**Six-axis robot arm for paint shops**

**Who and why**
- Painters of car bodies and machine parts need a robot that opens doors, carries parts or holds several spray guns inside a booth full of solvent vapour.

**Performance**
- 45 kg payload, its centre of mass up to 150 mm ahead of the flange and 150 mm off its axis, held in any pose.
- 2606 mm reach from the upright axis to the wrist centre, all round the base.
- At least 160°/s at waist, shoulder and elbow, and 220°/s at the wrist axes.
- Repeats within 0.5 mm.
- Mechanical end stops at waist, shoulder and elbow that catch a runaway at full speed.

**Fit and supply**
- Tool face ISO 9409-1-100-6-M8.
- Floor plate with four M20 threads on 380 × 460 mm.
- At most 700 kg, and 2250 mm high with the upper arm upright. The fixed base, with connections, stays within 950 × 700 mm.
- Three-phase 400 V, 5 kW mean draw. Clean air at 5 bar. The control cabinet stands outside the booth.

**Booth**
- Safe in Zone 1, and ready within 8 minutes of switch-on.
- None of the arm's own cables lie in the overspray. Four user air lines (4 mm tube) run from base to elbow.

**Service**
- Any motor can be changed on site without taking the arm's links apart.

**Business**
- 200 robots a year, at a works cost of €40,000 without the cabinet.
- The maker is a machine builder with machining and assembly shops. Tooling for all shaped parts may cost €150,000, and two fitters with a hoist build each robot.

**Design reasoning**

**What the load asks of each axis**

The tool's centre of mass lies 325 mm ahead of the wrist centre and 150 mm aside, a lever of 0.358 m. The worst case is the arm stretched out level.

- Wrist: 45 × 9.81 × 0.358 = 158 N m.
- Elbow: 45 × 9.81 × 1.664 = 735 N m, plus about 400 for forearm, wrist and shafts (43 kg at 0.95 m). That is about 1,135.
- Shoulder: 45 × 9.81 × 2.814 = 1,242 N m, plus an estimated 2,100 for the arm itself. That is about 3,340.

**Dividing the reach**

The waist-to-shoulder offset is 150 mm, the upper arm 1150 and the forearm √(1295² + 170²) = 1306, together 2606 mm. The height limit caps the upper arm near 1395 mm. At 1150 the heavy elbow stays closer to the shoulder, and the robot stands about 2005 mm high.

**Keeping vapour away from sparks**

| Question | Options | Choice |
|---|---|---|
| Zone 1 | Six flameproof motors, each with its own certified entries; or ordinary servos in rooms flushed with air | Flushed rooms: one protected system, and the site has air |
| Wrist motors | In the wrist; or in the elbow, with shafts | Elbow: two 3.8 kg motors at 1.3 m would add 97 N m to an elbow with 65 to spare, and take live cables through J4 |
| Shoulder weight | Balancer and a small motor; or a large motor | Large motor: the waist's motor would give 1,440 N m here, so an outside spring would have to carry 1,900, and it would collect paint |

Air enters beside the wrist motors and sweeps elbow, arm, turret and base to the rear box. The rooms hold an estimated 90 l. Five minutes above 120 l/min passes 600 l, more than six volumes. A regulator then holds 2 kPa. Nothing electrical lies beyond J4, so the forearm and wrist need no purge.

**Drives**

Cycloidal reducers with their own main bearings carry the joints. A spur pair before each brings the motor beside the axis and leaves the centres of J1 to J3 free for cables. Lasting torque is motor torque × ratio × about 0.8 (0.72 to 0.75 through the extra gears of J5 and J6), or the reducer's rating if lower.

| Axis | Needed at rest, N m | Available, N m | Ratio | Motor rpm at full speed |
|---|---|---|---|---|
| J1 | no weight | 1,300 | 137 | 4,100 of 4,500 |
| J2 | 3,340 | 3,600 | 147 | 4,410 of 4,500 |
| J3 | 1,135 | 1,200 | 137 | 4,110 of 4,500 |
| J4 | about 170 | 230 | 91 | 3,790 of 5,000 |
| J5 | about 170 | 230 | 96 | 4,070 of 5,000 |
| J6 | 66 | 160 | 70 | 4,290 of 5,000 |

The J5 and J6 speeds include the turns that the other wrist axes add, which the controller must take out. Full speed is 180°/s at J1 to J3, 250 at J4 and J5, and 360 at J6.

Tooth play sits before the reducers, which divide it. At J1, 0.2 mm on a 94 mm radius, divided by 34.86, is 0.16 mm at full reach.

Every motor has a brake, so long waits draw no holding current and a power cut drops nothing.

**Two shafts through one forearm**

The J5 tube, 25 mm across, surrounds the 12 mm J6 rod. The rod turns at about 3,060 rpm. Supported only at its ends, it would whirl near 1,500. A sealed bearing at mid-span raises that above 5,000. The J5 tube is split there so that the bearing can be shut in. Splined sleeves join both shafts to the wrist. They take up warming: over 30 K the 857 mm aluminium tube grows about 0.3 mm more than steel. They also let the wrist pull off as a unit.

In the wrist, nested mitre pairs send J5 to one side and J6 to the other.

**Stopping past a full circle**

A fixed waist stop would cost some of the circle. Here a dog under the turret pushes a slider along a bar, and the slider meets a buffer just past 180° either way. Behind each buffer stands a steel tube. The drive's peak of 4,000 N m at about 0.2 m is 20 kN, or 100 MPa in the tube's grooved section (44 × 41 mm). In a full-speed crash the tube folds and is renewed.

At the shoulder's rear buffer, the drive's peak and the arm's weight give (9,000 + 3,340) / 0.333 = 37 kN. The turret is therefore ductile iron, which yields before it breaks.

**Pieces, materials and processes**

With €150,000 for ten large shapes, each can have about €15,000. That pays for sand patterns and core boxes, but not for die-casting dies. Most cast walls get 1 to 2° of draft along the pull, and the joint faces are milled.

| Pieces | Material | Process |
|---|---|---|
| Turret, inner arm, wrist neck | ductile iron | cored sand casting, machined |
| Base | cast iron | sand casting, machined |
| Elbow casing, wrist housing, turret cover, hood, side cover, purge box | aluminium A356 | sand casting, machined |
| Forearm tube, J5 cover | aluminium 6061-T6 | turned |
| Pinions, spur gears | 42CrMo4 | turned, hobbed, hardened, ground |
| Long shafts, J6 stub shaft, cable pipes, cartridges, tool flange | C45 | turned; running seats ground |
| J5 quill, cross shafts, spline sleeves | 42CrMo4 | turned; splines hobbed or broached |
| Stop dog, slider, bar | 42CrMo4 | milled or turned |
| Crush tubes | S235 | turned from tube |
| Flat covers | 5052-H32; S235 at the base | laser-cut |
| Bearing retainers | stainless 304 | laser-cut |
| Gaskets | FKM | cut from sheet |
| Encoder board | FR4 | printed circuit board |

The inner arm is a box of about 150 × 103 mm with 10 mm walls. The shoulder's 9,000 N m peak bends its plain section to under 60 MPa. Aluminium would bend 2.4 times as far in the same section. From the elbow on, where each kilogram has the longest lever, aluminium is worth its price; only the slim wrist neck stays iron.

Motors, reducers, mitre gears, bearings, seals and purge valves are bought. Two motors share one type, and the three wrist motors another.

**Cables and air lines**

One harness runs from the rear box up through the three hollow joints. Clamps on both sides of each joint leave 775 to 800 mm free, and the loose wires take the motion as twist. The four user lines follow the same way to a plate at the elbow's front.

**Building and servicing**

The reducers are prepared on the bench. Turret and base are joined first, then the shoulder drive, inner arm, elbow, shafts, forearm and finished wrist. The harness and covers come last. For the hoist, the base has four M16 threads for eyebolts, the turret two M10 and the inner arm one.

The wrist motors' wheels grow toward the front. All three pairs have 54 mm centres, and each withdrawing pinion clears any wheel behind it by at least 0.75 mm. With the arm propped, any motor comes out once the cover over it is off. The axis is then mastered again with a gauge pin.

**Check against the brief**

| Target | Verdict |
|---|---|
| Payload at its offset | To be confirmed: the torque suffices at rest by estimate, with only 6–8% to spare at J2 and J3, which weighing the links must bear out, but two reducers need their supplier's word (below) |
| Reach, full circle | Met: 2606 mm, ±180° |
| Speed | The gearing allows 180, 250 and 360°/s. To be tested at J2 and J3: lifting at full stretch takes 3,340 × 3.14 / 0.8 = 13.1 kW from a 5 kW motor, and 1,135 × 3.14 / 0.8 = 4.5 kW from a 2.7 kW one, so only briefly, and only if the motors' torque curves allow it |
| 0.5 mm repeatability | To be tested |
| Runaway stops | J1 to be tested, above all the tube's folding force: 3.6 kJ within 55 mm needs 65 kN on average, but folded slowly the tube gives only about 6 × 300 MPa × 2 × √(43 × 2) = 33 kN. Unless a fast crash doubles that, it needs a thicker wall, and the dog and bar a new check. **J2 and J3 missed**: their rubber buffers take about 50 J each, while at full stretch the load alone brings ½ × 45 × (2.814 × 3.14)² = 1,760 J to the shoulder's. Before release, both axes need energy-absorbing stops that have caught the whole moving arm at full speed on test |
| Tool face, floor plate | Met: six M8 on a 100 mm circle; four M20 on 380 × 460 mm |
| 700 kg | Met: 590 kg specified; the sum of the links is estimated at 624 |
| Height, base | Met: about 2005 of 2250 mm; 818 × 587 of 950 × 700 mm |
| 400 V, air at 5 bar, cabinet outside | Met: 400 V motors, purge valve and regulator for 5 bar, controller outside the booth |
| 5 kW mean | To be tested |
| Zone 1 | To be tested and certified |
| Ready in 8 minutes | 5 minutes of purge; air flow to be tested |
| Cables inside, four air lines | Met: the harness and four 4 mm hoses run inside from box to elbow |
| Motor change | Met: each leaves through a cover, the tightest pinion with 0.75 mm to spare |
| €40,000, tooling | Not costed, so quotes must come before release; sand castings, flat covers and shared motors serve it |
| Two fitters with a hoist | Lifting threads are drawn; to be shown on the first build |

Two bought reducers need their supplier's word. J2 must keep its 4,900 N m rating with a hollow centre. J4's bearings must take 45 × 9.81 × 1.43 + 43 × 9.81 × 0.73 = about 940 N m of tilt at rest, and an estimated 2,500 at the peak, which is much for a 204 mm unit. The model still has that unit at J4, and only the rubber buffers at J2 and J3, not the energy-absorbing stops they need.

design.py (build123d, millimetres) builds the pieces and their assembly, and ends with product, the parts list, where each made piece names the folder of its shop programs. Its other words: bodies: what moves as one, the first standing still; joins: how the copies of a body hold; joints: a tree, each at 0 in the pose drawn; stops: copies that meet at the end of a range; couples: gears, screws, belts and cables; followers: pushed along until they touch; order: each copy with the way it comes from, and how far; show: about six seconds of the product at work; stands: false if it is held, hung or bolted down; mounted: what a wall, door or bench holds; pushed: stays until it is moved on; yearly: how many are made in a year; spec: the ratings, loads, sizes and flows of such a product; drives: what moves each axis; tools: tool points with their payload; harnesses: wires and cables with their ends, holds and runs, cut to length. Part 1 of 5:

FILE: design.py
"""Six-axis paint-shop robot, 45 kg payload, 2606 mm reach, with purged motor rooms."""
import functools
import math
from collections import namedtuple

from build123d import *


# ---------------------------------------------------------------- axes
SHOULDER_X, SHOULDER_Z = 150, 565
ARM_LENGTH = 1150
FOREARM_RISE = 170
FOREARM_LENGTH = 1295
FLANGE_X = 175

X, Y, Z = Vector(1, 0, 0), Vector(0, 1, 0), Vector(0, 0, 1)
SHOULDER = Pos(SHOULDER_X, 0, SHOULDER_Z)
ELBOW = SHOULDER * Pos(0, 0, ARM_LENGTH)
WRIST = ELBOW * Pos(FOREARM_LENGTH, 0, FOREARM_RISE)

# ---------------------------------------------------------------- house sizes
LEAD_IN = 0.5
PLATE = 4.76
RETAINER = 1.52
GASKET, GASKET_SHEET = 1.2, 1.5  # as fitted, and as cut
SLIP = 0.04  # off a spigot's diameter
PRESS = 0.02  # on the long shafts' gears, the centre gears' journals, needle cups and the cheek bearing's seat
SMALL_PRESS = 0.01  # on pinions, mitre gears and small bearing seats; each has a shoulder too
BEARING_SLIP = 0.015  # g6, off the journals of the two floating bearings
BOND_GAP = 0.04  # round the centre gears' bearings, which slide into their seats with retaining compound
SHIM = 0.5  # chosen from 0.3 to 0.7 at assembly, to set a mesh or an end play
PITCH = {3: 0.5, 4: 0.7, 5: 0.8, 6: 1, 8: 1.25, 10: 1.5, 12: 1.75, 16: 2, 20: 2.5}
CLEAR = {3: 3.4, 4: 4.5, 5: 5.5, 6: 6.6, 8: 9, 10: 11, 12: 13.5, 16: 17.5, 20: 24}
HEAD = {3: 5.5, 4: 7, 5: 8.5, 6: 10, 8: 13, 10: 16, 12: 18, 16: 24, 20: 30}
SOCKET = {3: 2.5, 4: 3, 5: 4, 6: 5, 8: 6, 10: 8, 12: 10, 16: 14, 20: 17}
SPOT_FACE = {5: (11, 0.8), 10: (18, 0.8)}  # across and deep: it takes the cast skin from under a head
TAP_RUN_OUT = 2.5  # pitches of drilled hole under a blind thread
EARTH_THREAD = 11.5  # the depth of the earth screws' threads
KEY_W, KEY_L, KEY_SEAT = 4, 10, 2.5
MAIN_DOWEL, WRIST_DOWEL = (8, 20), (6, 16)
GAUGE_PIN = (6, 8)  # a pair of these holes across each joint takes the mastering gauge when the axis is at zero
BACKLASH = 0.1
DRAFT = 1.2  # on cast walls that lie along the pattern's pull
RING_LAND, RING_GAP = 3, 1.5  # a gear bearing's shoulder bears on its outer ring alone, and a relief clears the inner one

# A plane's z points out of the metal. kind: "drill", "blind", "ream", "pin" (blind, reamed), "tap" (blind) or "tap through"; sink: a counterbore (d, depth).
Holes = namedtuple("Holes", "plane at d depth kind sink", defaults=("drill", None))
Bore = namedtuple("Bore", "plane steps")  # steps: (d, depth), widest first
Lid = namedtuple("Lid", "plane outline radius screws rim d", defaults=(5,))  # outline: corners, or a diameter


# ---------------------------------------------------------------- features
def face(origin, normal, across=None):
    normal = Vector(normal)
    return Plane(origin, x_dir=across or (Y if abs(normal.X) > 0.99 else X), z_dir=normal)


def on(plane, x=0, y=0, z=0, turn=0, flip=False):
    return Plane(plane.location * Pos(x, y, z) * Rot(0, 0, turn) * Rot(180 * flip, 0, 0))


def radial(plane, r, angle, z):
    """A place on a cylinder about the plane's z, facing outward."""
    return Plane(plane.location * Rot(0, 0, angle) * face((r, 0, z), X).location)


def polar(r, angle):
    return r * math.cos(math.radians(angle)), r * math.sin(math.radians(angle))


def circle(d, count, start=None):
    return [polar(d / 2, (180 / count if start is None else start) + k * 360 / count) for k in range(count)]


def corners(x0, x1, y0, y1):
    return [(x0, y0), (x1, y0), (x1, y1), (x0, y1)]


def border(x0, x1, y0, y1, nx, ny):
    """Evenly spaced places round a rectangle."""
    return [(x0 + (x1 - x0) * i / nx, y0 + (y1 - y0) * j / ny) for i in range(nx + 1) for j in range(ny + 1) if i in (0, nx) or j in (0, ny)]


def inset(points, by):
    """The corners of an anticlockwise outline, moved inward."""
    out = []
    for a, b, c in zip(points[-1:] + points, points, points[1:] + points[:1]):
        n, m = Z.cross(Vector(b) - Vector(a)).normalized(), Z.cross(Vector(c) - Vector(b)).normalized()
        p = Vector(b) + (n + m) * (by / (1 + n.dot(m)))
        out.append((p.X, p.Y))
    return out


def outline(plane, shape, radius=0):
    """A circle of a diameter, or a polygon with rounded corners."""
    with BuildSketch(plane) as sketch:
        if isinstance(shape, list):
            turn = sum(a[0] * b[1] - a[1] * b[0] for a, b in zip(shape, shape[1:] + shape[:1]))
            Polygon(*(shape if turn > 0 else shape[::-1]), align=None)
            if radius:
                fillet(sketch.vertices(), radius)
        else:
            Circle(shape / 2)
    return sketch.sketch


def pad(plane, shape, height, radius=0, draft=0, mode=Mode.ADD):
    extrude(outline(plane, shape, radius), amount=height, taper=draft, mode=mode)


def turned(profile, plane=Plane.XY, mode=Mode.ADD):
    """Revolves (diameter, z) corners about the plane's z; a third number chamfers that corner."""
    points = []
    for a, b, c in zip(profile[-1:] + profile, profile, profile[1:] + profile[:1]):
        here = Vector(b[0] / 2, b[1])
        points += [here + (Vector(p[0] / 2, p[1]) - here).normalized() * b[2] for p in (a, c)] if len(b) > 2 else [here]
    section = Plane(plane.origin, x_dir=plane.x_dir, z_dir=-plane.y_dir)
    revolve(outline(section, [(p.X, p.Y) for p in points]), Axis(plane.origin, plane.z_dir), mode=mode)


def ring(bore, d, z0, z1, plane=Plane.XY, mode=Mode.ADD):
    turned([(bore, z0), (d, z0), (d, z1), (bore, z1)], plane, mode)


def bored(*bores):
    for plane, steps in bores:
        profile, top = [(0, 0)], 0
        for d, depth in steps:
            profile += [(d + 2 * LEAD_IN, -top), (d, -top - LEAD_IN), (d, -depth)] if depth - top > RING_GAP else [(d, -top), (d, -depth)]  # a relief has no lead-in
            top = depth
        turned(profile + [(0, -top)], plane, Mode.SUBTRACT)


def drilled(*patterns):
    for holes in patterns:
        if holes.kind in ("blind", "pin"):  # it ends in the drill's point
            for p in holes.at:
                turned([(0, 0), (holes.d, 0), (holes.d, -holes.depth), (0, -holes.depth - 0.3 * holes.d)], on(holes.plane, *p), Mode.SUBTRACT)
            continue
        steps = [holes.sink] * bool(holes.sink) + [(holes.d, holes.depth)]
        if holes.kind == "tap":
            steps.append((round(holes.d - PITCH[holes.d] + 0.01, 1), holes.depth + TAP_RUN_OUT * PITCH[holes.d]))
        add([Solid.make_cylinder(d / 2, depth, on(holes.plane, *p, flip=True)) for p in holes.at for d, depth in steps], mode=Mode.SUBTRACT)


def seats(holes, lift=0):
    """Where the screws of a pattern bear."""
    return [holes.plane.location * Pos(*p, lift - (holes.sink[1] if holes.sink else 0)) for p in holes.at]


def dowel_hole(plane, dowel, tight=False):
    """Half of the dowel stands on each side of the plane: pressed into one part, sliding in the other."""
    return Holes(plane, [(0, 0)], dowel[0] + (-SMALL_PRESS if tight else SLIP / 2), dowel[1] / 2 + (not tight), "pin")


def gauge_hole(plane):
    return Holes(plane, [(0, 0)], *GAUGE_PIN, "pin")


def facet(a, b, c):
    """The plane through three corners, anticlockwise as seen from outside."""
    return Plane(a, z_dir=(Vector(b) - Vector(a)).cross(Vector(c) - Vector(a)))


def ridge(origin, normal, pull):
    """The two facets of a wall that is drafted both ways from the parting line."""
    return [Plane(origin, z_dir=Vector(normal) + pull * side * math.tan(math.radians(DRAFT))) for side in (1, -1)]


def faceted(facets, wall=0, radius=0, cuts=()):
    """A block trimmed to its facets; with a wall, the room inside it."""
    with BuildPart() as block:
        Box(2000, 2000, 2000)
        for plane in facets:
            split(bisect_by=plane.offset(-wall), keep=Keep.BOTTOM)
        if radius:
            fillet(block.edges(), radius)
        for plane in cuts:
            split(bisect_by=plane, keep=Keep.BOTTOM)
    return block.part


def half_tooth(module, teeth, r):
    """Half the angle that an involute tooth fills at radius r."""
    pressure = math.radians(20)
    roll = math.acos(min(1, module * teeth / 2 * math.cos(pressure) / r))
    return math.degrees((math.pi / 2 - BACKLASH / module) / teeth + math.tan(pressure) - pressure - math.tan(roll) + roll)


def spur_teeth(module, teeth, z0, z1):
    root, tip = module * (teeth / 2 - 1.25), module * (teeth / 2 + 1)
    start = max(root, module * teeth / 2 * math.cos(math.radians(20)))
    flank = [(r, half_tooth(module, teeth, r)) for r in (start, (start + tip) / 2, tip)]
    edges = []
    for k in range(teeth):
        mid, foot = k * 360 / teeth, flank[0][1]
        for side in (-1, 1):
            edges.append(Edge.make_three_point_arc(*(polar(r, mid + side * a) for r, a in flank)))
            if start > root:
                edges.append(Edge.make_line(polar(root, mid + side * foot), polar(start, mid + side * foot)))
        edges.append(Edge.make_line(polar(tip, mid - flank[2][1]), polar(tip, mid + flank[2][1])))
        edges.append(Edge.make_line(polar(root, mid + foot), polar(root, mid + 360 / teeth - foot)))
    extrude(Pos(0, 0, z0) * Face(Wire(edges)), amount=z1 - z0, dir=Z)


def keyway(bore, width, z0, z1):
    pad(Plane.XY.offset(z0), corners(0, keyway_top(bore, width), -width / 2, width / 2), z1 - z0, mode=Mode.SUBTRACT)  # DIN 6885, JS9


def keyway_top(bore, width):
    return bore / 2 + width / 2 - 0.2


def key_shape(d, z, width=KEY_W, length=KEY_L, mode=Mode.ADD):
    """A round-ended key, or its seat, on the +x side of a shaft."""
    with BuildSketch(key_seat(d, z, width)) as sketch:
        SlotOverall(length, width)
    extrude(sketch.sketch, amount=width, mode=mode)


def key_seat(d, z, width=KEY_W):
    return face((d / 2 - KEY_SEAT * width / KEY_W, 0, z), X, Z)


def meshed(driver, driver_teeth, gear, teeth, contact):
    """The gear's place, turned so that a gap faces the driver's tooth at the contact point."""
    a, b = Plane(driver), Plane(gear)
    p, q = a.to_local_coords(contact), b.to_local_coords(contact)
    way = math.copysign(1, a.z_dir.cross(contact - a.origin).dot(b.z_dir.cross(contact - b.origin)))
    turn = math.degrees(math.atan2(q.Y, q.X)) - (180 + way * math.degrees(math.atan2(p.Y, p.X)) * driver_teeth) / teeth
    return gear * Rot(0, 0, turn % (360 / teeth))


def retainer(bore, d, taps):
    """A ring that holds a bearing's outer ring in its seat."""
    with BuildPart() as plate:
        ring(bore, d, 0, RETAINER)
        drilled(Holes(Plane.XY.offset(RETAINER), taps.at, CLEAR[taps.d], RETAINER))
    return plate.part


def lid_taps(lid):
    return Holes(lid.plane, lid.screws, lid.d, 2 * lid.d, "tap")


def lid_place(lid):
    return lid.plane.offset(GASKET).location


def lid_seats(lid):
    return seats(lid_taps(lid), GASKET + PLATE)


def lid_plate(lid, *more):
    with BuildPart() as plate:
        pad(Plane.XY, lid.outline, PLATE, lid.radius)
        drilled(Holes(Plane.XY.offset(PLATE), lid.screws, CLEAR[lid.d], PLATE), *more)
    return plate.part


def lid_opening(lid):
    return inset(lid.outline, lid.rim) if isinstance(lid.outline, list) else lid.outline - 2 * lid.rim


def gasket_holes(taps):
    return Holes(Plane.XY.offset(GASKET_SHEET), taps.at, CLEAR[taps.d], GASKET_SHEET)


def lid_gasket(lid):
    with BuildPart() as gasket:
        pad(Plane.XY, lid.outline, GASKET_SHEET, lid.radius)
        pad(Plane.XY, lid_opening(lid), GASKET_SHEET, 6, mode=Mode.SUBTRACT)
        drilled(gasket_holes(lid_taps(lid)))
    return gasket.part


# ---------------------------------------------------------------- standard parts
@functools.cache
def make_cap_screw(d, length):
    with BuildPart() as screw:
        turned([(0, -length), (d, -length, d / 12), (d, 0), (HEAD[d], 0), (HEAD[d], d, d / 12), (0, d)])
        pad(Plane.XY.offset(d), circle(SOCKET[d] / math.cos(math.pi / 6), 6), -0.55 * d, mode=Mode.SUBTRACT)
    return screw.part


@functools.cache
def make_button_screw(d, length):
    with BuildPart() as screw:
        turned([(0, -length), (d, -length, d / 12), (d, 0), (1.9 * d, 0), (1.9 * d, 0.08 * d), (1.5 * d, 0.36 * d), (0.8 * d, 0.55 * d), (0, 0.55 * d)])
        pad(Plane.XY.offset(0.55 * d), circle(0.7 * d, 6), -0.4 * d, mode=Mode.SUBTRACT)
    return screw.part


@functools.cache
def make_washer(bore, d, thick):
    with BuildPart() as washer:
        ring(bore, d, 0, thick)
    return washer.part


PIN_LAND = 1.5


@functools.cache
def make_diamond_pin(d, length):
    """Its upper half is relieved along x, the line to the pilot, so that it only clocks the joint."""
    with BuildPart() as pin:
        turned([(0, 0), (d, 0, LEAD_IN), (d, length / 2), (d - SLIP / 2, length / 2), (d - SLIP / 2, length, LEAD_IN), (0, length)])
        for turn in (0, 180):
            pad(on(Plane.XY, z=length / 2, turn=turn), [(PIN_LAND / 2, d / 2), (0.4 * d, 0), (PIN_LAND / 2, -d / 2), (d, -d / 2), (d, d / 2)], length, mode=Mode.SUBTRACT)
    return pin.part


Circlip = namedtuple("Circlip", "groove width thick d")  # DIN 471
ROD_CIRCLIP, TUBE_CIRCLIP = Circlip(11.5, 1.1, 1, 15), Circlip(23.9, 1.3, 1.2, 28.6)


@functools.cache
def make_circlip(c):
    with BuildPart() as clip:
        ring(c.groove, c.d, 0, c.thick)
        pad(Plane.XY, corners(-c.d, 0, -1, 1), c.thick, mode=Mode.SUBTRACT)
    return clip.part


def circlip_groove(c, z):
    ring(c.groove, c.d, z, z + c.width, mode=Mode.SUBTRACT)


@functools.cache
def make_inner_ring(bore, d, width):
    with BuildPart() as race:
        ring(bore, bore + 0.32 * (d - bore), 0, width)
    return race.part


@functools.cache
def make_outer_ring(bore, d, width):
    with BuildPart() as race:
        inside = bore + 0.32 * (d - bore) + 0.1
        turned([(inside, 0), (d, 0, 0.3), (d, width, 0.3), (inside, width)])
    return race.part


@functools.cache
def make_lip_seal(shaft, d, width):
    with BuildPart() as seal:
        turned([(shaft + 2, 0), (d, 0), (d, width, LEAD_IN), (d - 3, width), (d - 3, 2), (shaft + 5, 2), (shaft + 4, width - 1), (shaft - 0.3, width - 1), (shaft - 0.3, width - 2)])
    return seal.part


@functools.cache
def make_key():
    with BuildPart() as key:
        with BuildSketch():
            SlotOverall(KEY_L, KEY_W)
        extrude(amount=KEY_W)
    return key.part


PLUG_D, PLUG_L, GREASE_WAY = 10, 7, 8.5


def grease_port(mouth, length):
    """A drilled way, and the thread for its plug."""
    return Holes(mouth, [(0, 0)], GREASE_WAY, length, "blind"), Holes(mouth, [(0, 0)], PLUG_D, 10, "tap")


@functools.cache
def make_grease_plug():
    with BuildPart() as plug:
        turned([(0, -PLUG_L), (PLUG_D, -PLUG_L, LEAD_IN), (PLUG_D, 0), (15, 0), (15, 3, LEAD_IN), (0, 3)])
        pad(Plane.XY.offset(3), circle(5.8, 6), -5, mode=Mode.SUBTRACT)
    return plug.part


BUFFER_D, BUFFER_H, BUFFER_STUD = 50, 20, 14


def buffer_tap(seat):
    return Holes(seat, [(0, 0)], 10, BUFFER_STUD + 3, "tap")


@functools.cache
def make_buffer():
    with BuildPart() as buffer:
        turned([(0, -BUFFER_STUD), (10, -BUFFER_STUD), (10, 0), (BUFFER_D, 0), (BUFFER_D, BUFFER_H, 3), (22, BUFFER_H), (20, BUFFER_H - 5), (0, BUFFER_H - 5)])
    return buffer.part


POST_STUD = 8
SHORT_POST, LONG_POST, BOARD_POST = 20, 60, 12


@functools.cache
def make_post(d, length):
    with BuildPart() as post:
        pad(Plane.XY, circle(1.9 * d, 6), length)
        ring(0, d, -POST_STUD, 0)
        ring(0, d, length - 10, length, mode=Mode.SUBTRACT)
    return post.part


CLIP_WALL, CLIP_WIDE, CLIP_LEG = 2.8, 15, 2
TRUNK_CLIP, ARM_CLIP = 22, 18


def clip_eye(d):
    return Vector(-d / 2 - 9, 0, d / 2 + CLIP_WALL)


@functools.cache
def make_cable_clip(d):
    with BuildPart() as clip:
        ring(d, d + 2 * CLIP_WALL - 0.2, -CLIP_WIDE / 2, CLIP_WIDE / 2, face(clip_eye(d), Y))
        pad(Plane.XY, corners(clip_eye(d).X, 7.5, -6.5, 6.5), CLIP_LEG, 2)
        drilled(Holes(Plane.XY.offset(CLIP_LEG), [(0, 0)], 6.4, CLIP_LEG))
    return clip.part


FITTING_STUB = 15


@functools.cache
def make_air_fitting():
    with BuildPart() as fitting:
        turned([(0, -FITTING_STUB), (10, -FITTING_STUB, LEAD_IN), (10, 0), (13, 0), (13, 14), (11, 14), (11, 17), (0, 17)])
        pad(Plane.XY, circle(18, 6), 7)
        ring(0, 4, -FITTING_STUB, 17, mode=Mode.SUBTRACT)
    return fitting.part


@functools.cache
def make_fitting_nut():
    with BuildPart() as nut:
        pad(Plane.XY, circle(16 / math.cos(math.pi / 6), 6), 5)
        ring(0, 10, 0, 5, mode=Mode.SUBTRACT)
    return nut.part


# ---------------------------------------------------------------- servo motors (flange face at z = 0, shaft along +z)
Motor = namedtuple("Motor", "frame cut circle screw pilot flange stator brake coder coder_d rotor journal shaft reach key tap end_screw")
SHOULDER_MOTOR = Motor(174, 48, 200, 12, 114.3, 16, 140, 36, 30, 90, 108, 30, 22, 49, 6, 17, 8)
MAIN_MOTOR = Motor(130, 40, 145, 8, 110, 12, 140, 36, 30, 80, 72, 30, 22, 49, 6, 15, 8)
WRIST_MOTOR = Motor(80, 24, 90, 5, 70, 8, 108, 30, 24, 60, 44, 20, 14, 64, 5, 9.5, 5)
PILOT_H, MOTOR_SHOULDER = 3, 14


def motor_holes(m):
    return Holes(face((0, 0, -m.flange), -Z), circle(m.circle, 4), CLEAR[m.screw], m.flange)


def motor_taps(m, plane):
    return Holes(plane, circle(m.circle, 4), m.screw, m.tap, "tap")


def shaft_tap(m):
    return Holes(Plane.XY.offset(m.reach), [(0, 0)], m.end_screw, 3 * m.end_screw, "tap through")


def octagon(across, cut):
    a, b = across / 2, across / 2 - cut
    return [(a, -b), (a, b), (b, a), (-b, a), (-a, b), (-a, -b), (-b, -a), (b, -a)]


def motor_sockets(m):
    """The mouths of the power and the encoder socket."""
    back = -m.stator - m.brake
    if m is WRIST_MOTOR:
        return [face((0, y, back - m.coder - 4), -Z) for y in (12, -12)]
    return [face((m.coder_d / 2 + 4, y, back - m.coder / 2), X) for y in (15, -15)]


@functools.cache
def make_motor_stator(m):
    with BuildPart() as stator:
        pad(Plane.XY, octagon(m.frame, m.frame // 12), -m.flange)
        pad(Plane.XY, octagon(m.frame, m.cut), -m.stator)
        turned([(0, 0), (m.pilot - 2 * SLIP, 0), (m.pilot - 2 * SLIP, PILOT_H, LEAD_IN), (0, PILOT_H)])
        ring(0, m.rotor + 2, -m.stator, -m.flange, mode=Mode.SUBTRACT)
        ring(0, m.journal + 0.06, -m.flange, PILOT_H, mode=Mode.SUBTRACT)
        drilled(motor_holes(m))
    return stator.part


@functools.cache
def make_motor_rotor(m):
    journal, tail = m.journal, -m.stator - m.brake - 8
    with BuildPart() as rotor:
        turned([(0, tail), (journal, tail), (journal, 1 - m.stator), (m.rotor, 1 - m.stator, 4), (m.rotor, -m.flange - 1, 4), (journal, -m.flange - 1),
                (journal, MOTOR_SHOULDER), (m.shaft, MOTOR_SHOULDER), (m.shaft, m.reach, LEAD_IN), (0, m.reach)])
        key_shape(m.shaft, (m.reach + MOTOR_SHOULDER) / 2, m.key, m.reach - MOTOR_SHOULDER - 3)
        drilled(shaft_tap(m))
    return rotor.part


@functools.cache
def make_motor_brake(m):
    with BuildPart() as brake:
        pad(Plane.XY.offset(-m.stator), octagon(m.frame - 4, m.cut - 1), -m.brake)
        ring(0, m.journal + 0.06, -m.stator - m.brake, -m.stator, mode=Mode.SUBTRACT)
    return brake.part


@functools.cache
def make_motor_encoder(m):
    back = -m.stator - m.brake
    with BuildPart() as encoder:
        turned([(0, back - m.coder), (m.coder_d, back - m.coder, 3), (m.coder_d, back), (m.journal + 2, back), (m.journal + 2, back - 10), (0, back - 10)])
        for mouth in motor_sockets(m):
            pad(mouth, corners(-12, 12, -9, 9), -16)
    return encoder.part


# ---------------------------------------------------------------- spur gears
# Each motor pinion is keyed, and drawn against its shaft's shoulder by an end screw.
# The wrist's wheels grow toward the front, so that each pinion passes those behind its own and any motor comes out alone.
Gear = namedtuple("Gear", "module teeth width hub hub_l bore key nose puller windows", defaults=(0, 0, 0))
GEAR_PLANES, GEAR_W = (55, 43, 28), 10  # J4, J5, J6, from the motors' faces
MAIN_PINION = Gear(2, 24, 20, 40, 16, MAIN_MOTOR.shaft - SMALL_PRESS, MAIN_MOTOR.key)
ELBOW_PINION = MAIN_PINION._replace(teeth=21, hub=36)
WRIST_PINIONS = [Gear(1.5, teeth, GEAR_W, 24, z - MOTOR_SHOULDER, WRIST_MOTOR.shaft - SMALL_PRESS, WRIST_MOTOR.key, GEAR_PLANES[0] - z) for teeth, z in zip((20, 25, 30), GEAR_PLANES)]
WRIST_PINION, J5_PINION, J6_PINION = WRIST_PINIONS
J4_TEETH = 52
J5_SHAFT_GEAR = Gear(1.5, 47, GEAR_W, 34, 1.3, 23 - PRESS, KEY_W, 2)
J6_SHAFT_GEAR = Gear(1.5, 42, GEAR_W, 19, 3.5, 12 - PRESS, KEY_W, windows=34)  # the driver reaches the retainer's screws through its windows
TRANSFER_GEAR = Gear(1.5, 62, GEAR_W, 19, 2, 12.01, KEY_W, puller=36)  # a push fit, clamped by its end screw
TRANSFER_PINION = TRANSFER_GEAR._replace(teeth=38)
MAIN_WASHER, END_WASHER = (8.4, 28, 5), (5.3, 18, 3)


def puller_taps(g):
    return Holes(Plane.XY.offset(g.width), circle(g.puller, 2), 5, g.width, "tap through")


def gear_windows(g):
    return Holes(Plane.XY.offset(g.width), circle(g.windows, 3, 90), 7, g.width)


@functools.cache
def spur_gear(g):
    """Teeth from z = 0 up, the hub below and the nose above."""
    top = g.width + g.nose
    with BuildPart() as gear:
        spur_teeth(g.module, g.teeth, 0, g.width)
        ring(0, g.hub, -g.hub_l, top)
        turned([(0, -g.hub_l), (g.bore + 2 * LEAD_IN, -g.hub_l), (g.bore, LEAD_IN - g.hub_l), (g.bore, top - LEAD_IN), (g.bore + 2 * LEAD_IN, top), (0, top)], mode=Mode.SUBTRACT)
        keyway(g.bore, g.key, -g.hub_l, top)
        if g.puller:
            drilled(puller_taps(g))
        if g.windows:
            drilled(gear_windows(g))
    return gear.part


def make_main_pinion():
    return spur_gear(MAIN_PINION)


def make_elbow_pinion():
    return spur_gear(ELBOW_PINION)


def make_wrist_pinion():
    return spur_gear(WRIST_PINION)


def make_j5_pinion():
    return spur_gear(J5_PINION)


def make_j6_pinion():
    return spur_gear(J6_PINION)


def make_j5_shaft_gear():
    return spur_gear(J5_SHAFT_GEAR)


def make_j6_shaft_gear():
    return spur_gear(J6_SHAFT_GEAR)


def make_transfer_gear():
    return spur_gear(TRANSFER_GEAR)


def make_transfer_pinion():
    return spur_gear(TRANSFER_PINION)


Mitre = namedtuple("Mitre", "module teeth width hub back bore keyway")
LARGE_MITRE = Mitre(2, 26, 9, 34, 50, 24, 35)
SMALL_MITRE = Mitre(1.5, 20, 6, 21, 27, 12, 0)


@functools.cache
def make_mitre_gear(g):
    """The cone's apex is the origin, the hub lies toward +z."""
    cone, virtual, lean = g.module * g.teeth / math.sqrt(2), g.teeth * math.sqrt(2), math.sqrt(0.5)
    toe = 1 - g.width / cone
    heights = [g.module * h for h in (-1.25, -0.5, 0.25, 1)]
    heel = [(2 * (cone + h) * lean, (cone - h) * lean) for h in heights]
    flank = [(d / 2 / z, half_tooth(g.module, virtual, cone + h) / lean) for (d, z), h in zip(heel, heights)]
    tooth = [(r, -a) for r, a in flank] + flank[::-1]
    root, tip = heel[0], heel[-1]
    with BuildPart() as gear:
        loft([outline(Plane.XY.offset(z), [polar(r * z, a + k * 360 / g.teeth) for k in range(g.teeth) for r, a in tooth]) for z in (tip[1] * toe - 1, root[1] + 1)], ruled=True)
        turned([(0, root[1] * toe), (root[0] * toe - 0.4, root[1] * toe), (tip[0] * toe + 0.6, tip[1] * toe - 0.5), (tip[0] + 0.6, tip[1] - 0.5), (root[0] - 0.4, root[1]), (0, root[1])], mode=Mode.INTERSECT)
        ring(0, g.hub, root[1], g.back)
        ring(0, g.bore - SMALL_PRESS, 0, g.back, mode=Mode.SUBTRACT)
        keyway(g.bore, KEY_W, g.keyway, g.back)
    return gear.part


# Involute splines join the long shafts to the wrist. They slide, which takes up the forearm's tolerances and warming, and lets the wrist come off as a unit.
Spline = namedtuple("Spline", "module teeth tip relief sleeve")
TUBE_SPLINE, ROD_SPLINE = Spline(0.8, 28, 24, 20.4, 30), Spline(0.5, 21, 11.5, 9, 15)
SPLINE_L, HOB_RUN_OUT, SPLINE_FLOAT, SPLINE_PLAY = 14, 10, 1.5, 0.02
SLEEVE_L = 2 * SPLINE_L + SPLINE_FLOAT + HOB_RUN_OUT


def splined_end(s, end):
    ring(s.relief, s.sleeve, end - SPLINE_L - HOB_RUN_OUT, end, mode=Mode.SUBTRACT)
    spur_teeth(s.module, s.teeth, end - SPLINE_L, end)


def spline_bore(s):
    radii = [s.module * (s.teeth / 2 + h) for h in (-0.6, 0, 0.6, 1.15)]
    flank = [(r, half_tooth(s.module, s.teeth, r) + math.degrees(SPLINE_PLAY / r)) for r in radii]
    return [polar(r, a + k * 360 / s.teeth) for k in range(s.teeth) for r, a in [(r, -a) for r, a in flank] + flank[::-1]]


def spline_sleeve(s):
    mouth, bore = s.tip + 0.4, s.module * (s.teeth - 1.4)
    with BuildPart() as sleeve:
        turned([(bore, 0, (mouth - bore) / 2), (s.sleeve, 0, 0.3), (s.sleeve, SLEEVE_L, 0.3), (bore, SLEEVE_L, (mouth - bore) / 2)])
        pad(Plane.XY, spline_bore(s), SLEEVE_L, mode=Mode.SUBTRACT)
    return sleeve.part


def make_j5_spline_sleeve():
    return spline_sleeve(TUBE_SPLINE)


def make_j6_spline_sleeve():
    return spline_sleeve(ROD_SPLINE)


# ---------------------------------------------------------------- hollow main joints (the housing's face at z = 0, the output toward +z)
Hollow = namedtuple("Hollow", "d flange body body_l spigot circle screw grip carrier height out_circle out_screw floor pipe seal bearing teeth pinion motor ratio way")
J1 = Hollow(347, 79, 300, 84, 300, 324, 12, 34, 250, 100, 194, 16, 29, 60, (60, 80, 8), (80, 100, 10), 94, MAIN_PINION, MAIN_MOTOR, 34.86, (110, 90))
J2 = Hollow(347, 36, 300, 110, 300, 324, 12, 24, 250, 135, 170, 16, 29, 45, (45, 62, 8), (80, 100, 10), 94, MAIN_PINION, SHOULDER_MOTOR, 37.5, (110, 30))
J3 = Hollow(260, 28, 212, 50, 222, 240, 8, 19, 170, 62, 120, 10, 20, 45, (45, 62, 8), (60, 78, 10), 64, ELBOW_PINION, MAIN_MOTOR, 45, (74, 30))
CASE_SCREWS, OUTPUT_SCREWS = 16, 12
SPIGOT_H, GEAR_Z, CHAMBER_H, SEAL_Z, WALL_H = 10, 34, 37, 57, 64
REGISTER = 5  # the carrier's depth in the output link
FACE_SEAL, FREE_SEAL = 7, 8  # its height as fitted, and free
PIPE_WALL, PIPE_FLANGE, PIPE_START = 3, 5, 4.5 - WALL_H
INPUT_RECESS, MAIN_RACE = 1, 8  # where the carrier and its bearings begin; the pinion's end screw turns in the recess


def centres(j):
    return j.pinion.module * (j.teeth + j.pinion.teeth) / 2


def motor_face(j, plane):
    return on(plane, centres(j), 0, -WALL_H, flip=True)


def housing_bores(j, plane):
    """From the reducer's side, and from the motor's."""
    chamber, shoulder = j.pinion.module * (j.teeth + 4), CHAMBER_H + j.bearing[2]
    return (Bore(plane, [(j.spigot, SPIGOT_H + 1), (chamber, CHAMBER_H), (j.bearing[1] + BOND_GAP, shoulder), (j.bearing[1] - 2 * RING_LAND, shoulder + RING_GAP), (j.seal[1], SEAL_Z), (j.pipe + 1, WALL_H)]),
            Bore(motor_face(j, plane), [(j.motor.pilot, PILOT_H + 1), (j.pinion.module * (j.pinion.teeth + 4), WALL_H - SPIGOT_H)]))


def housing_holes(j, plane):
    return Holes(plane, circle(j.circle, CASE_SCREWS), j.screw, 19, "tap"), motor_taps(j.motor, motor_face(j, plane))


def output_bore(j, plane):
    return Bore(on(plane, z=j.height - REGISTER, flip=True), [(j.carrier, REGISTER), (j.pipe, REGISTER + j.floor)])


def output_floor(j, plane):
    return on(plane, z=j.height + j.floor)


def output_holes(j, plane):
    return (Holes(output_floor(j, plane), circle(j.out_circle, OUTPUT_SCREWS), CLEAR[j.out_screw], j.floor),
            Holes(output_floor(j, plane), pipe_holes(j).at, 5, 10, "tap"), dowel_hole(on(carrier_dowel(j, plane), flip=True), MAIN_DOWEL),
            Holes(on(plane, *polar(*j.way), j.height, flip=True), [(0, 0)], 10, j.floor / 2 - 1, "blind"))


def output_port(j, plane, r):
    """Grease goes in at the output link, through the carrier, the discs and the spur gears, and out at the housing. Both plugs lie outside the purged rooms."""
    return grease_port(radial(plane, r, j.way[1], j.height + (j.floor - 3) / 2), r - j.way[0] + 1)


def carrier_dowel(j, plane=Plane.XY):
    return on(plane, j.out_circle / 2, 0, j.height)


def pipe_holes(j):
    return Holes(Plane.XY.offset(j.height + j.floor + PIPE_FLANGE), circle(j.pipe + 14, 4), CLEAR[5], PIPE_FLANGE)


def case_holes(j):
    return Holes(Plane.XY.offset(j.flange), circle(j.circle, CASE_SCREWS), CLEAR[j.screw], j.flange, sink=(HEAD[j.screw] + 1, j.flange - j.grip))


def carrier_taps(j):
    return Holes(Plane.XY.offset(j.height), circle(j.out_circle, OUTPUT_SCREWS), j.out_screw, 2 * j.out_screw, "tap through")


@functools.cache
def make_reducer_case(j):
    with BuildPart() as case:
        turned([(j.spigot - 18, -SPIGOT_H), (j.spigot - 3 * SLIP, -SPIGOT_H, 1), (j.spigot - 3 * SLIP, 0), (j.d, 0, 1), (j.d, j.flange, 1), (j.body, j.flange), (j.body, j.body_l, 1), (j.carrier, j.body_l),
                (j.carrier, j.body_l - 10), (j.carrier + 16, j.body_l - 10), (j.carrier + 16, MAIN_RACE), (j.carrier, MAIN_RACE),
                (j.carrier, INPUT_RECESS), (j.spigot - 18, INPUT_RECESS)])
        drilled(case_holes(j))
    return case.part


@functools.cache
def make_reducer_carrier(j):
    d = j.carrier - 2 * SLIP
    with BuildPart() as carrier:
        turned([(j.pipe + 15, INPUT_RECESS), (d, INPUT_RECESS), (d, MAIN_RACE + SLIP), (d + 16, MAIN_RACE + SLIP),
                (d + 16, j.body_l - 10 - SLIP), (d, j.body_l - 10 - SLIP), (d, j.height, 1), (j.pipe + 15, j.height)])
        drilled(carrier_taps(j), dowel_hole(carrier_dowel(j), MAIN_DOWEL, True))
        drilled(Holes(Plane.XY.offset(j.height), [polar(*j.way)], GREASE_WAY, j.height))
    return carrier.part


@functools.cache
def make_centre_gear(j):
    with BuildPart() as gear:
        spur_teeth(j.pinion.module, j.teeth, 1 - GEAR_Z, j.pinion.width - 1 - GEAR_Z)
        turned([(0, -CHAMBER_H - j.bearing[2]), (j.bearing[0] + PRESS, -CHAMBER_H - j.bearing[2], LEAD_IN), (j.bearing[0] + PRESS, -CHAMBER_H), (j.bearing[0] + 5, -CHAMBER_H),
                (j.bearing[0] + 5, -SPIGOT_H - 0.1), (j.pipe + 14.9, -SPIGOT_H - 0.1), (j.pipe + 14.9, 25, 1), (0, 25)])
        ring(0, j.pipe + 3, -WALL_H, 25, mode=Mode.SUBTRACT)
    return gear.part


@functools.cache
def make_face_seal(j):
    with BuildPart() as seal:
        turned([(j.body - 2, 0), (j.d - 5, 0), (j.d - 5, FACE_SEAL - 1), (j.d - 12, FREE_SEAL), (j.d - 20, 4), (j.body - 2, 4)], Plane.XY.offset(j.flange))
    return seal.part


def cable_pipe(j):
    end, bore = j.height + j.floor, j.pipe - 2 * PIPE_WALL
    with BuildPart() as pipe:
        turned([(bore, PIPE_START, 1), (j.pipe - 2 * SLIP, PIPE_START, 1), (j.pipe - 2 * SLIP, end), (j.pipe + 26, end), (j.pipe + 26, end + PIPE_FLANGE, LEAD_IN), (bore, end + PIPE_FLANGE, 2)])
        drilled(pipe_holes(j))
    return pipe.part


@functools.cache
def make_pipe_bush(pipe):
    """Its round lip keeps the wires off the pipe's steel mouth."""
    bore = pipe - 2 * PIPE_WALL
    with BuildPart() as bush:
        turned([(bore - 3, -12), (bore + 0.08, -12, LEAD_IN), (bore + 0.08, 0), (pipe - 1, 0), (pipe - 1, 4), (bore - 3, 4)])
        fillet(bush.edges().group_by(Axis.Z)[-1].sort_by(SortBy.LENGTH)[0], 3.5)
    return bush.part


def pipe_mouths(j):
    return [Pos(0, 0, PIPE_START) * Rot(180, 0, 0), pipe_holes(j).plane.location]


def make_main_cable_pipe():
    return cable_pipe(J1)


def make_shoulder_cable_pipe():
    return cable_pipe(J2)


def make_elbow_cable_pipe():
    return cable_pipe(J3)


TURRET_Z = 257
J1_FACE = on(face((0, 0, TURRET_Z), -Z, -X), turn=8)  # x points to the motor
J2_FACE = on(face((SHOULDER_X, -10, SHOULDER_Z), Y, -X), turn=-25)
J3_FACE = face((0, 80, 0), Y, -X)  # on the elbow

# ---------------------------------------------------------------- base
BASE_REAR, BASE_FRONT, BASE_HALF = -316, 224, 258
FOOT_H, BASE_H, FORK_BOSS_H, HUMP_H = 20, 153, 124, 208
BASE_SIDE = [(215, 170), (184, 170), (168, 200), (104, 206), (90, 261), (-116, 261), (-134, 186), (BASE_REAR + 6, 186)]
FORK_BOSSES = [(70, 164), (BASE_REAR + 8, -236)]
BASE_ROOF = TURRET_Z - J1.height - J1.floor
ANCHORS = Holes(Plane.XY.offset(FOOT_H), corners(-190, 190, -230, 230), CLEAR[20], FOOT_H, sink=(40, 2))
ANCHOR_WASHER = (21, 37, 3)
ANCHOR_GRIP = FOOT_H - ANCHORS.sink[1] + ANCHOR_WASHER[2]  # the screws are drawn down to the floor; they go 30 further, into the site's plate
BASE_COVER = Lid(face((0, 0, 10), -Z), corners(-298, 200, -152, 152), 16, border(-289, 191, -143, 143, 4, 2), 18)
BASE_BACK = face((BASE_REAR, 0, 95), -X)
DUCT = corners(-60, 60, -35, 35)  # the cables' way into the box
DUCT_PAD = corners(-102, 102, -50, 50)
BOX_TAPS = Holes(BASE_BACK, corners(-85, 85, -35, 35), 8, 16, "tap")
BASE_BORE = output_bore(J1, J1_FACE)
LIFT_TAPS = Holes(Plane.XY.offset(FORK_BOSS_H), [(x, side * y) for x, y in ((134, 230), (-272, 222)) for side in (1, -1)], 16, 28, "tap")  # for four DIN 580 eyebolts, 700 kg each, or the fork-lift brackets
BASE_EARTH = Holes(face((-215, -70, BASE_ROOF - 4), -Z, Y), [(0, 0)], 6, EARTH_THREAD, "tap")
J1_INLET = grease_port(Plane(radial(J1_FACE, 186, J1.way[1], 93).location * Rot(14, 0, 0)), 80)  # it slopes down under the carrier
# The J1 stop. Just past 180 degrees either way, the turret's dog has pushed a slider along a greased bar on to a buffer ring, which a steel tube backs.
# The tube bears the drive's peak (20 kN) unharmed. In a crash at full speed (3.6 kJ) it folds by 55 mm, with 60 kN on the dog (80 at first), and is renewed
STOP_AXIS = face((-256, 0, 176), Y)
STOP_BAR, STOP_STUB, STOP_STUB_L, STOP_TRAVEL = 40, 25, 16, 34
SLIDER, SLIDER_NOSE, SLIDER_FILLET = 56, 32, 8
STOP_RING, CRUSH_TUBE = (STOP_BAR - 1, 56, 10), (41, 45, 76)
CRUSH_GROOVE = (44, 8, 10)  # starts the first fold
DOG_X, DOG_FOOT, DOG_BELLY, DOG_SEAT, DOG_LIP = (178, 214), 176, 196, 228, 10
DOG_L, DOG_TOOTH, DOG_TONGUE, DOG_NOTCH = 128, 28, 84, 84.2
TROUGH_W, TROUGH_END = 64, SLIDER / 2 + STOP_TRAVEL + STOP_RING[2] + CRUSH_TUBE[2]
TROUGH_FLOOR, STUB_SEAT = (face(STOP_AXIS.origin - Z * d / 2, Z) for d in (TROUGH_W, STOP_STUB))
Pocket = namedtuple("Pocket", "floor x y radius")
TUBE_SEATS = [Pocket(on(TROUGH_FLOOR, 0, side * (TROUGH_END - 10)), TROUGH_W - 2, 20, 7.5) for side in (1, -1)]
STUB_SLOTS = [Pocket(on(STUB_SEAT, 0, side * (TROUGH_END + 7)), STOP_STUB + 0.2, 26, 4.2) for side in (1, -1)]
STUB_TAPS = Holes(STUB_SEAT, [(0, side * (TROUGH_END + STOP_STUB_L / 2)) for side in (1, -1)], 6, 14, "tap")
STUB_HOLES = Holes(face((0, -STOP_STUB / 2, 0), -Y), STUB_TAPS.at, CLEAR[6], STOP_STUB, sink=(11, 7))
STOP_COVER = Lid(Plane.XY.offset(HUMP_H), corners(-301, -228, -171, 171), 8, corners(-286, -235, -160, 160), 0)
LIMIT_PADS = [[(178, 62), (204, 62), (204, 140), (146, 186), (112, 154)], [(-112, 152), (-128, 176), (-176, 128), (-152, 112)]]
LIMIT_TAPS = Holes(Plane.XY.offset(BASE_H + 2), [polar(205, a) for a in (40, 50, 130, 140)], 12, 14, "tap")  # for a site's stop blocks, which narrow the J1 range
BASE_GAUGE = gauge_hole(face((0, BASE_HALF + 6, BASE_H - 24), Y))
BASE_HOLES = [ANCHORS, *output_holes(J1, J1_FACE), *J1_INLET, lid_taps(BASE_COVER), BOX_TAPS, LIFT_TAPS, BASE_EARTH, STUB_TAPS, lid_taps(STOP_COVER), LIMIT_TAPS, BASE_GAUGE]


@functools.cache
def base_casting():
    with BuildPart() as base:
        pad(Plane.XY, BASE_SIDE + [(x, -y) for x, y in BASE_SIDE[::-1]], BASE_H, 12, 1.5)
        fillet(base.edges().group_by(Axis.Z)[-1], 5)
        pad(Plane.XY, corners(BASE_REAR + 3, BASE_FRONT, -BASE_HALF, BASE_HALF), FOOT_H, 22, 2)
        for side in (1, -1):
            for x0, x1 in FORK_BOSSES:  # seats for the lifting gear
                pad(Plane.XY, corners(x0, x1, side * 170, side * (BASE_HALF - 2)), FORK_BOSS_H, 8, 1.5)
            pad(Plane.XY, corners(-82, 64, side * 230, side * (BASE_HALF + 9)), BASE_H - 8, 6, 1.5)
            loft([outline(Plane.XY.offset(FORK_BOSS_H - 2), corners(-304, -290, side * 164, side * 222), 3), outline(Plane.XY.offset(HUMP_H - 12), corners(-301, -292, side * 166, side * 175), 3)])  # gusset
        loft([outline(Plane.XY.offset(BASE_H - 8), corners(-305, -150, -181, 181), 10), outline(Plane.XY.offset(HUMP_H), corners(-302, -160, -172, 172), 10)])  # hump
        turned([(0, BASE_H), (J1.d + 108, BASE_H), (J1.d + 114, HUMP_H), (0, HUMP_H)], mode=Mode.SUBTRACT)
        pad(TROUGH_FLOOR, corners(-TROUGH_W / 2, TROUGH_W / 2, 4 - TROUGH_END, TROUGH_END - 4), TROUGH_W, 8, -1.5, Mode.SUBTRACT)
        pad(Plane.XY.offset(BASE_H), corners(-240, -140, -124, 124), TROUGH_W, 0, -2, Mode.SUBTRACT)  # the trough is open toward the reducer
        for shape in LIMIT_PADS:
            pad(LIMIT_TAPS.plane, shape, -4, 5, -5)
        pad(Plane.XY.offset(BASE_H - 2), corners(108, 138, 178, 196), 20, 4, 5)  # the stop block's backing lug
        pad(Plane.XY.offset(BASE_H - 2), corners(-46, -6, -166, -134), 8, 4, 5)  # witness pad
        pad(J1_INLET[0].plane, [(-9, -9), (9, -9), (13, 14), (-13, 14)], -52, 4)
        pad(Plane.XY.offset(BASE_H), J1.carrier + 30, BASE_BORE.plane.origin.Z - BASE_H, draft=3)
        pad(BASE_BACK, DUCT_PAD, -16, 8)
        pad(Plane.XY, inset(BASE_COVER.outline, -4), BASE_COVER.plane.origin.Z, 20, mode=Mode.SUBTRACT)
        pad(Plane.XY, lid_opening(BASE_COVER), BASE_ROOF + 3, 20, 1.5, Mode.SUBTRACT)
        for side in (1, -1):
            pad(Plane.XY, corners(-100, 72, side * 164, side * 244), BASE_ROOF + 5, 16, 2, Mode.SUBTRACT)
            for x0, x1 in FORK_BOSSES:
                pad(Plane.XY, corners(x0 + 16, x1 - 15, side * 168, side * 240), FORK_BOSS_H - 44, 12, 2, Mode.SUBTRACT)
        ring(0, J1.out_circle + 36, -4, 0, output_floor(J1, J1_FACE))
        ring(0, 22, -8, 0, BASE_EARTH.plane)
        pad(BASE_BACK, DUCT, -45, 15, mode=Mode.SUBTRACT)
    return base.part


def make_base():
    with BuildPart() as base:
        add(base_casting())
        bored(BASE_BORE)
        for floor, x, y, radius in TUBE_SEATS + STUB_SLOTS:
            pad(floor, corners(-x / 2, x / 2, -y / 2, y / 2), TROUGH_W, radius, mode=Mode.SUBTRACT)
        drilled(*BASE_HOLES)
    return base.part


STOP_SHOULDER, STOP_BAR_END = TROUGH_END - 0.2, TROUGH_END + STOP_STUB_L


def make_stop_bar():
    half = [(STOP_BAR, STOP_SHOULDER, 1), (STOP_STUB, STOP_SHOULDER), (STOP_STUB, STOP_BAR_END, 1), (0, STOP_BAR_END)]
    with BuildPart() as bar:
        turned([(d, -z, *edge) for d, z, *edge in half[::-1]] + half)
        drilled(STUB_HOLES)
    return bar.part


SLIDER_SOLE, SLIDER_REACH = 0.5 - TROUGH_W / 2, -STOP_AXIS.origin.X - DOG_X[0]  # the trough's floor keeps it from turning
SLIDER_STEPS = [z - STOP_AXIS.origin.Z for z in (BASE_H + 4, DOG_BELLY - 3)]
SLIDER_BORE = Bore(face((0, SLIDER / 2, 0), Y), [(STOP_BAR + 0.1, SLIDER)])


def make_stop_slider():
    half = SLIDER / 2
    with BuildPart() as slider:
        pad(Plane.XY.offset(SLIDER_SOLE), corners(-half, half, -half, half), half - SLIDER_SOLE)
        pad(Plane.XY.offset(SLIDER_SOLE), corners(0, SLIDER_REACH, -SLIDER_NOSE / 2, SLIDER_NOSE / 2), half - SLIDER_SOLE)
        fillet(slider.edges().filter_by(Axis.Z).sort_by_distance((half, 0, 0))[:2], SLIDER_FILLET)
        for z, way in zip(SLIDER_STEPS, (-1, 1)):
            pad(Plane.XY.offset(z), corners(half, SLIDER_REACH, -half, half), way * half, mode=Mode.SUBTRACT)
        bored(SLIDER_BORE)
    return slider.part


@functools.cache
def make_crush_tube():
    bore, d, length = CRUSH_TUBE
    with BuildPart() as tube:
        ring(bore, d, 0, length)
        ring(CRUSH_GROOVE[0], d, *CRUSH_GROOVE[1:], mode=Mode.SUBTRACT)
    return tube.part


def make_stop_cover():
    return lid_plate(STOP_COVER)


def make_base_cover():
    return lid_plate(BASE_COVER)

def make_base_gasket():
    return lid_gasket(BASE_COVER)


# ---------------------------------------------------------------- purge and connection box
BOX_PLATE = 9.53
BOX_FRONT, BOX_REAR = BASE_REAR - BOX_PLATE - 2 * GASKET, -594
BOX_NEAR, BOX_FAR = -274, 176
BOX_BOTTOM, BOX_TOP, BOX_WALL, BOX_SOLE = 30, 192, 7, 10
BOX_FLOOR = BOX_BOTTOM + BOX_SOLE + 8  # top of the bosses
BOSS_WALL = 3  # round their threads: slim, so that they freeze with the floor
BOX_LID = Lid(Plane.XY.offset(BOX_TOP), corners(BOX_REAR, BOX_FRONT - 3, BOX_NEAR, BOX_FAR), 8, border(BOX_REAR + 8, BOX_FRONT - 11, BOX_NEAR + 8, BOX_FAR - 8, 2, 4), 16)
BOX_SCREWS = Holes(BASE_BACK.offset(BASE_REAR - BOX_FRONT + 15), BOX_TAPS.at, CLEAR[8], 15)
CONDUIT_PLATE = Lid(face((-412, BOX_NEAR - 2, 108), -Y), corners(-56, 56, -56, 56), 6, border(-48, 48, -48, 48, 2, 1), 16)
CONDUIT_D, CONDUIT_FLANGE, CONDUIT_TAIL = 50, 4, 22
CONDUIT_TAPS = Holes(Plane.XY.offset(PLATE), circle(70, 4, 0), 4, PLATE, "tap through")
BOARD_SIZE, BOARD_AT = (90, 150), (-525, 60)
BOARD_TAPS = Holes(face((*BOARD_AT, BOX_FLOOR), Z), border(-40, 40, -70, 70, 1, 2), 3, 10, "tap")
BATTERY_TAPS = Holes(face((-400, 125, BOX_FLOOR), Z), [(-42, 0), (42, 0)], 4, 8, "tap")
EARTH_TAP = Holes(face((-545, -238, BOX_FLOOR + 16), Z), [(0, 0)], 6, EARTH_THREAD, "tap")
BOX_CLIP = Holes(face((-360, -20, BOX_FLOOR), Z, -Y), [(0, 0)], 6, 10, "tap")  # the harness is freed here, with the robot on its anchors
BOX_END = face((-460, BOX_FAR + 2, 125), Y)
PURGE_PORTS = Holes(BOX_END, [(0, 0), (70, 0), (-70, 0)], 16, 14, "tap through")  # purge valve, pressure switch, regulator
AIR_INLETS = Holes(BOX_END, [(-36 + 24 * k, -34) for k in range(4)], 10, PURGE_PORTS.depth, "tap through")  # the user's four lines to the elbow
SAFE_PORT = Holes(BOX_END, [(76, -34)], 12, PURGE_PORTS.depth, "tap through")  # the intrinsically safe circuits' own socket
BLOCK_L, BLOCK_W, BLOCK_H, BLOCK_EAR = 190, 30, 66, 3
BLOCK_TAPS = Holes(face((-465, -180, BOX_FLOOR), Z), [(side * (BLOCK_L / 2 + 7), 0) for side in (-1, 1)], 4, 9, "tap")
EXHAUST_HOLE = Holes(Plane.XY.offset(PLATE), [(-520, 16)], 16.5, PLATE)
BOX_HOLES = [lid_taps(BOX_LID), lid_taps(CONDUIT_PLATE), BOX_SCREWS, BOARD_TAPS, BATTERY_TAPS, BLOCK_TAPS, EARTH_TAP, BOX_CLIP, PURGE_PORTS, AIR_INLETS, SAFE_PORT]


@functools.cache
def box_casting():
    depth, top = BOX_TOP - BOX_BOTTOM, BOX_LID.plane
    with BuildPart() as box:
        pad(top, inset(BOX_LID.outline, 2), -depth, 8, 1)
        pad(top, BOX_LID.outline, -40, 8, 1)
        pad(top, lid_opening(BOX_LID), -20, 6, mode=Mode.SUBTRACT)
        pad(top.offset(-18), inset(BOX_LID.outline, 2 + BOX_WALL), 18 + BOX_SOLE - depth, 8, 1, Mode.SUBTRACT)
        pad(BOX_SCREWS.plane, DUCT_PAD, -BOX_SCREWS.depth, 8)
        pad(BOX_SCREWS.plane, DUCT, -BOX_SCREWS.depth, 15, mode=Mode.SUBTRACT)
        pad(CONDUIT_PLATE.plane, CONDUIT_PLATE.outline, -17, 6)
        pad(CONDUIT_PLATE.plane, lid_opening(CONDUIT_PLATE), -17, 6, mode=Mode.SUBTRACT)
        pad(BOX_END, [(-95, 22), (-95, -20), (-50, -46), (95, -46), (95, 22)], -PURGE_PORTS.depth, 12)
        for taps in (BOARD_TAPS, BATTERY_TAPS, BLOCK_TAPS, BOX_CLIP):
            for p in taps.at:
                pad(on(taps.plane, *p), taps.d + 2 * BOSS_WALL, -12, draft=-2)
        pad(EARTH_TAP.plane, 18, BOX_FLOOR - 12 - EARTH_TAP.plane.origin.Z, draft=-2)
    return box.part


def make_purge_box():
    with BuildPart() as box:
        add(box_casting())
        drilled(*BOX_HOLES)
    return box.part


def make_box_plate():
    middle = BASE_BACK.origin.Z
    with BuildPart() as plate:
        pad(Plane.XY, corners(BOX_NEAR, BOX_FAR, middle - BOX_TOP, middle - 14), BOX_PLATE, 6)
        pad(Plane.XY, DUCT, BOX_PLATE, 15, mode=Mode.SUBTRACT)
        drilled(Holes(Plane.XY.offset(BOX_PLATE), BOX_TAPS.at, 9.6, BOX_PLATE))
    return plate.part


@functools.cache
def make_duct_gasket():
    with BuildPart() as gasket:
        pad(Plane.XY, DUCT_PAD, GASKET_SHEET, 8)
        pad(Plane.XY, DUCT, GASKET_SHEET, 15, mode=Mode.SUBTRACT)
        drilled(gasket_holes(BOX_TAPS))
    return gasket.part


def make_box_lid():
    return lid_plate(BOX_LID, EXHAUST_HOLE)


def make_box_gasket():
    return lid_gasket(BOX_LID)


def make_conduit_plate():
    return lid_plate(CONDUIT_PLATE, Holes(CONDUIT_TAPS.plane, [(0, 0)], CONDUIT_D + 1, PLATE), CONDUIT_TAPS)


def make_conduit_gasket():
    return lid_gasket(CONDUIT_PLATE)


def make_base_connector():
    with BuildPart() as socket:
        pad(Plane.XY, circle(92, 4, 0), CONDUIT_FLANGE, 8)
        turned([(0, -CONDUIT_TAIL), (CONDUIT_D, -CONDUIT_TAIL, 1), (CONDUIT_D, 0), (58, 0), (58, 22, 2), (48, 22), (48, 38, 2), (38, 38), (38, 20), (0, 20)])
        drilled(Holes(Plane.XY.offset(CONDUIT_FLANGE), CONDUIT_TAPS.at, CLEAR[4], CONDUIT_FLANGE))
    return socket.part


BLOCK_SOCKETS = [face((x, BLOCK_W / 2 + 2, 44), Y, Z) for x in (80, 52, 24, -4, -30, -56, -80)]  # six motors, and the links' earth wires
BLOCK_TERMINALS = face((45, -BLOCK_W / 2, 48), -Y)


def make_terminal_block():
    with BuildPart() as block:
        pad(Plane.XY, corners(-BLOCK_L / 2, BLOCK_L / 2, -BLOCK_W / 2, BLOCK_W / 2), BLOCK_H, 2)
        pad(Plane.XY, corners(-BLOCK_L / 2 - 13, BLOCK_L / 2 + 13, -8, 8), BLOCK_EAR, 4)
        for mouth in BLOCK_SOCKETS:
            pad(mouth, corners(-14, 14, -10, 10), -2)
        drilled(Holes(Plane.XY.offset(BLOCK_EAR), BLOCK_TAPS.at, CLEAR[4], BLOCK_EAR))
    return block.part


BOARD_T = 1.6


def make_encoder_board():
    with BuildPart() as board:
        with BuildSketch():
            Rectangle(*BOARD_SIZE)
        extrude(amount=BOARD_T)
        drilled(Holes(Plane.XY.offset(BOARD_T), BOARD_TAPS.at, 3.2, BOARD_T))
    return board.part


BATTERY_EAR, BATTERY_H = 3, 20


def make_backup_battery():
    with BuildPart() as battery:
        pad(Plane.XY, corners(-34, 34, -32, 32), BATTERY_H, 3)
        pad(Plane.XY, corners(-49, 49, -8, 8), BATTERY_EAR, 4)
        drilled(Holes(Plane.XY.offset(BATTERY_EAR), BATTERY_TAPS.at, CLEAR[4], BATTERY_EAR))
    return battery.part


PURGE_STUB, VALVE_STUB, FLOW_STUB, SOCKET_STUB = 12, 26, 14, 14
REGULATOR_L, SWITCH_L, VALVE_D, VALVE_L, FLOW_D, FLOW_L, EXHAUST_BORE = 62, 44, 32, 40, 36, 32, 12
VALVE_COIL, FLOW_CONTACT = face((0, -VALVE_D / 2 - 3, 26), -Y), face((FLOW_D / 2 + 3, 0, 21), X)
RELIEF_OUTLINE, RELIEF_H = corners(-57, 23, -57, 23), 27
RELIEF_OUTLET = face((0, 23, 17), Y)
RELIEF_TAP = Holes(face((0, 0, 0), -Z), [(0, 0)], 16, 11, "tap through")


def purge_unit(d, length, passage, bore=6, stub=PURGE_STUB, socket=None):
    with BuildPart() as unit:
        turned([(0, -stub), (16, -stub, 1), (16, 0), (20, 0), (20, 8), (d, 8, 2), (d, length, 2), (0, length)])
        pad(Plane.XY, circle(27, 6), 7)
        if socket:
            pad(socket, corners(-7, 7, -5, 5), -6)
        ring(0, bore, -stub, passage, mode=Mode.SUBTRACT)
    return unit.part


def make_purge_regulator():
    return purge_unit(40, REGULATOR_L, REGULATOR_L)


def make_pressure_switch():
    return purge_unit(46, SWITCH_L, 10)


def make_purge_valve():
    return purge_unit(VALVE_D, VALVE_L, VALVE_L, stub=VALVE_STUB, socket=VALVE_COIL)


def make_flow_switch():
    return purge_unit(FLOW_D, FLOW_L, FLOW_L, EXHAUST_BORE, FLOW_STUB, FLOW_CONTACT)
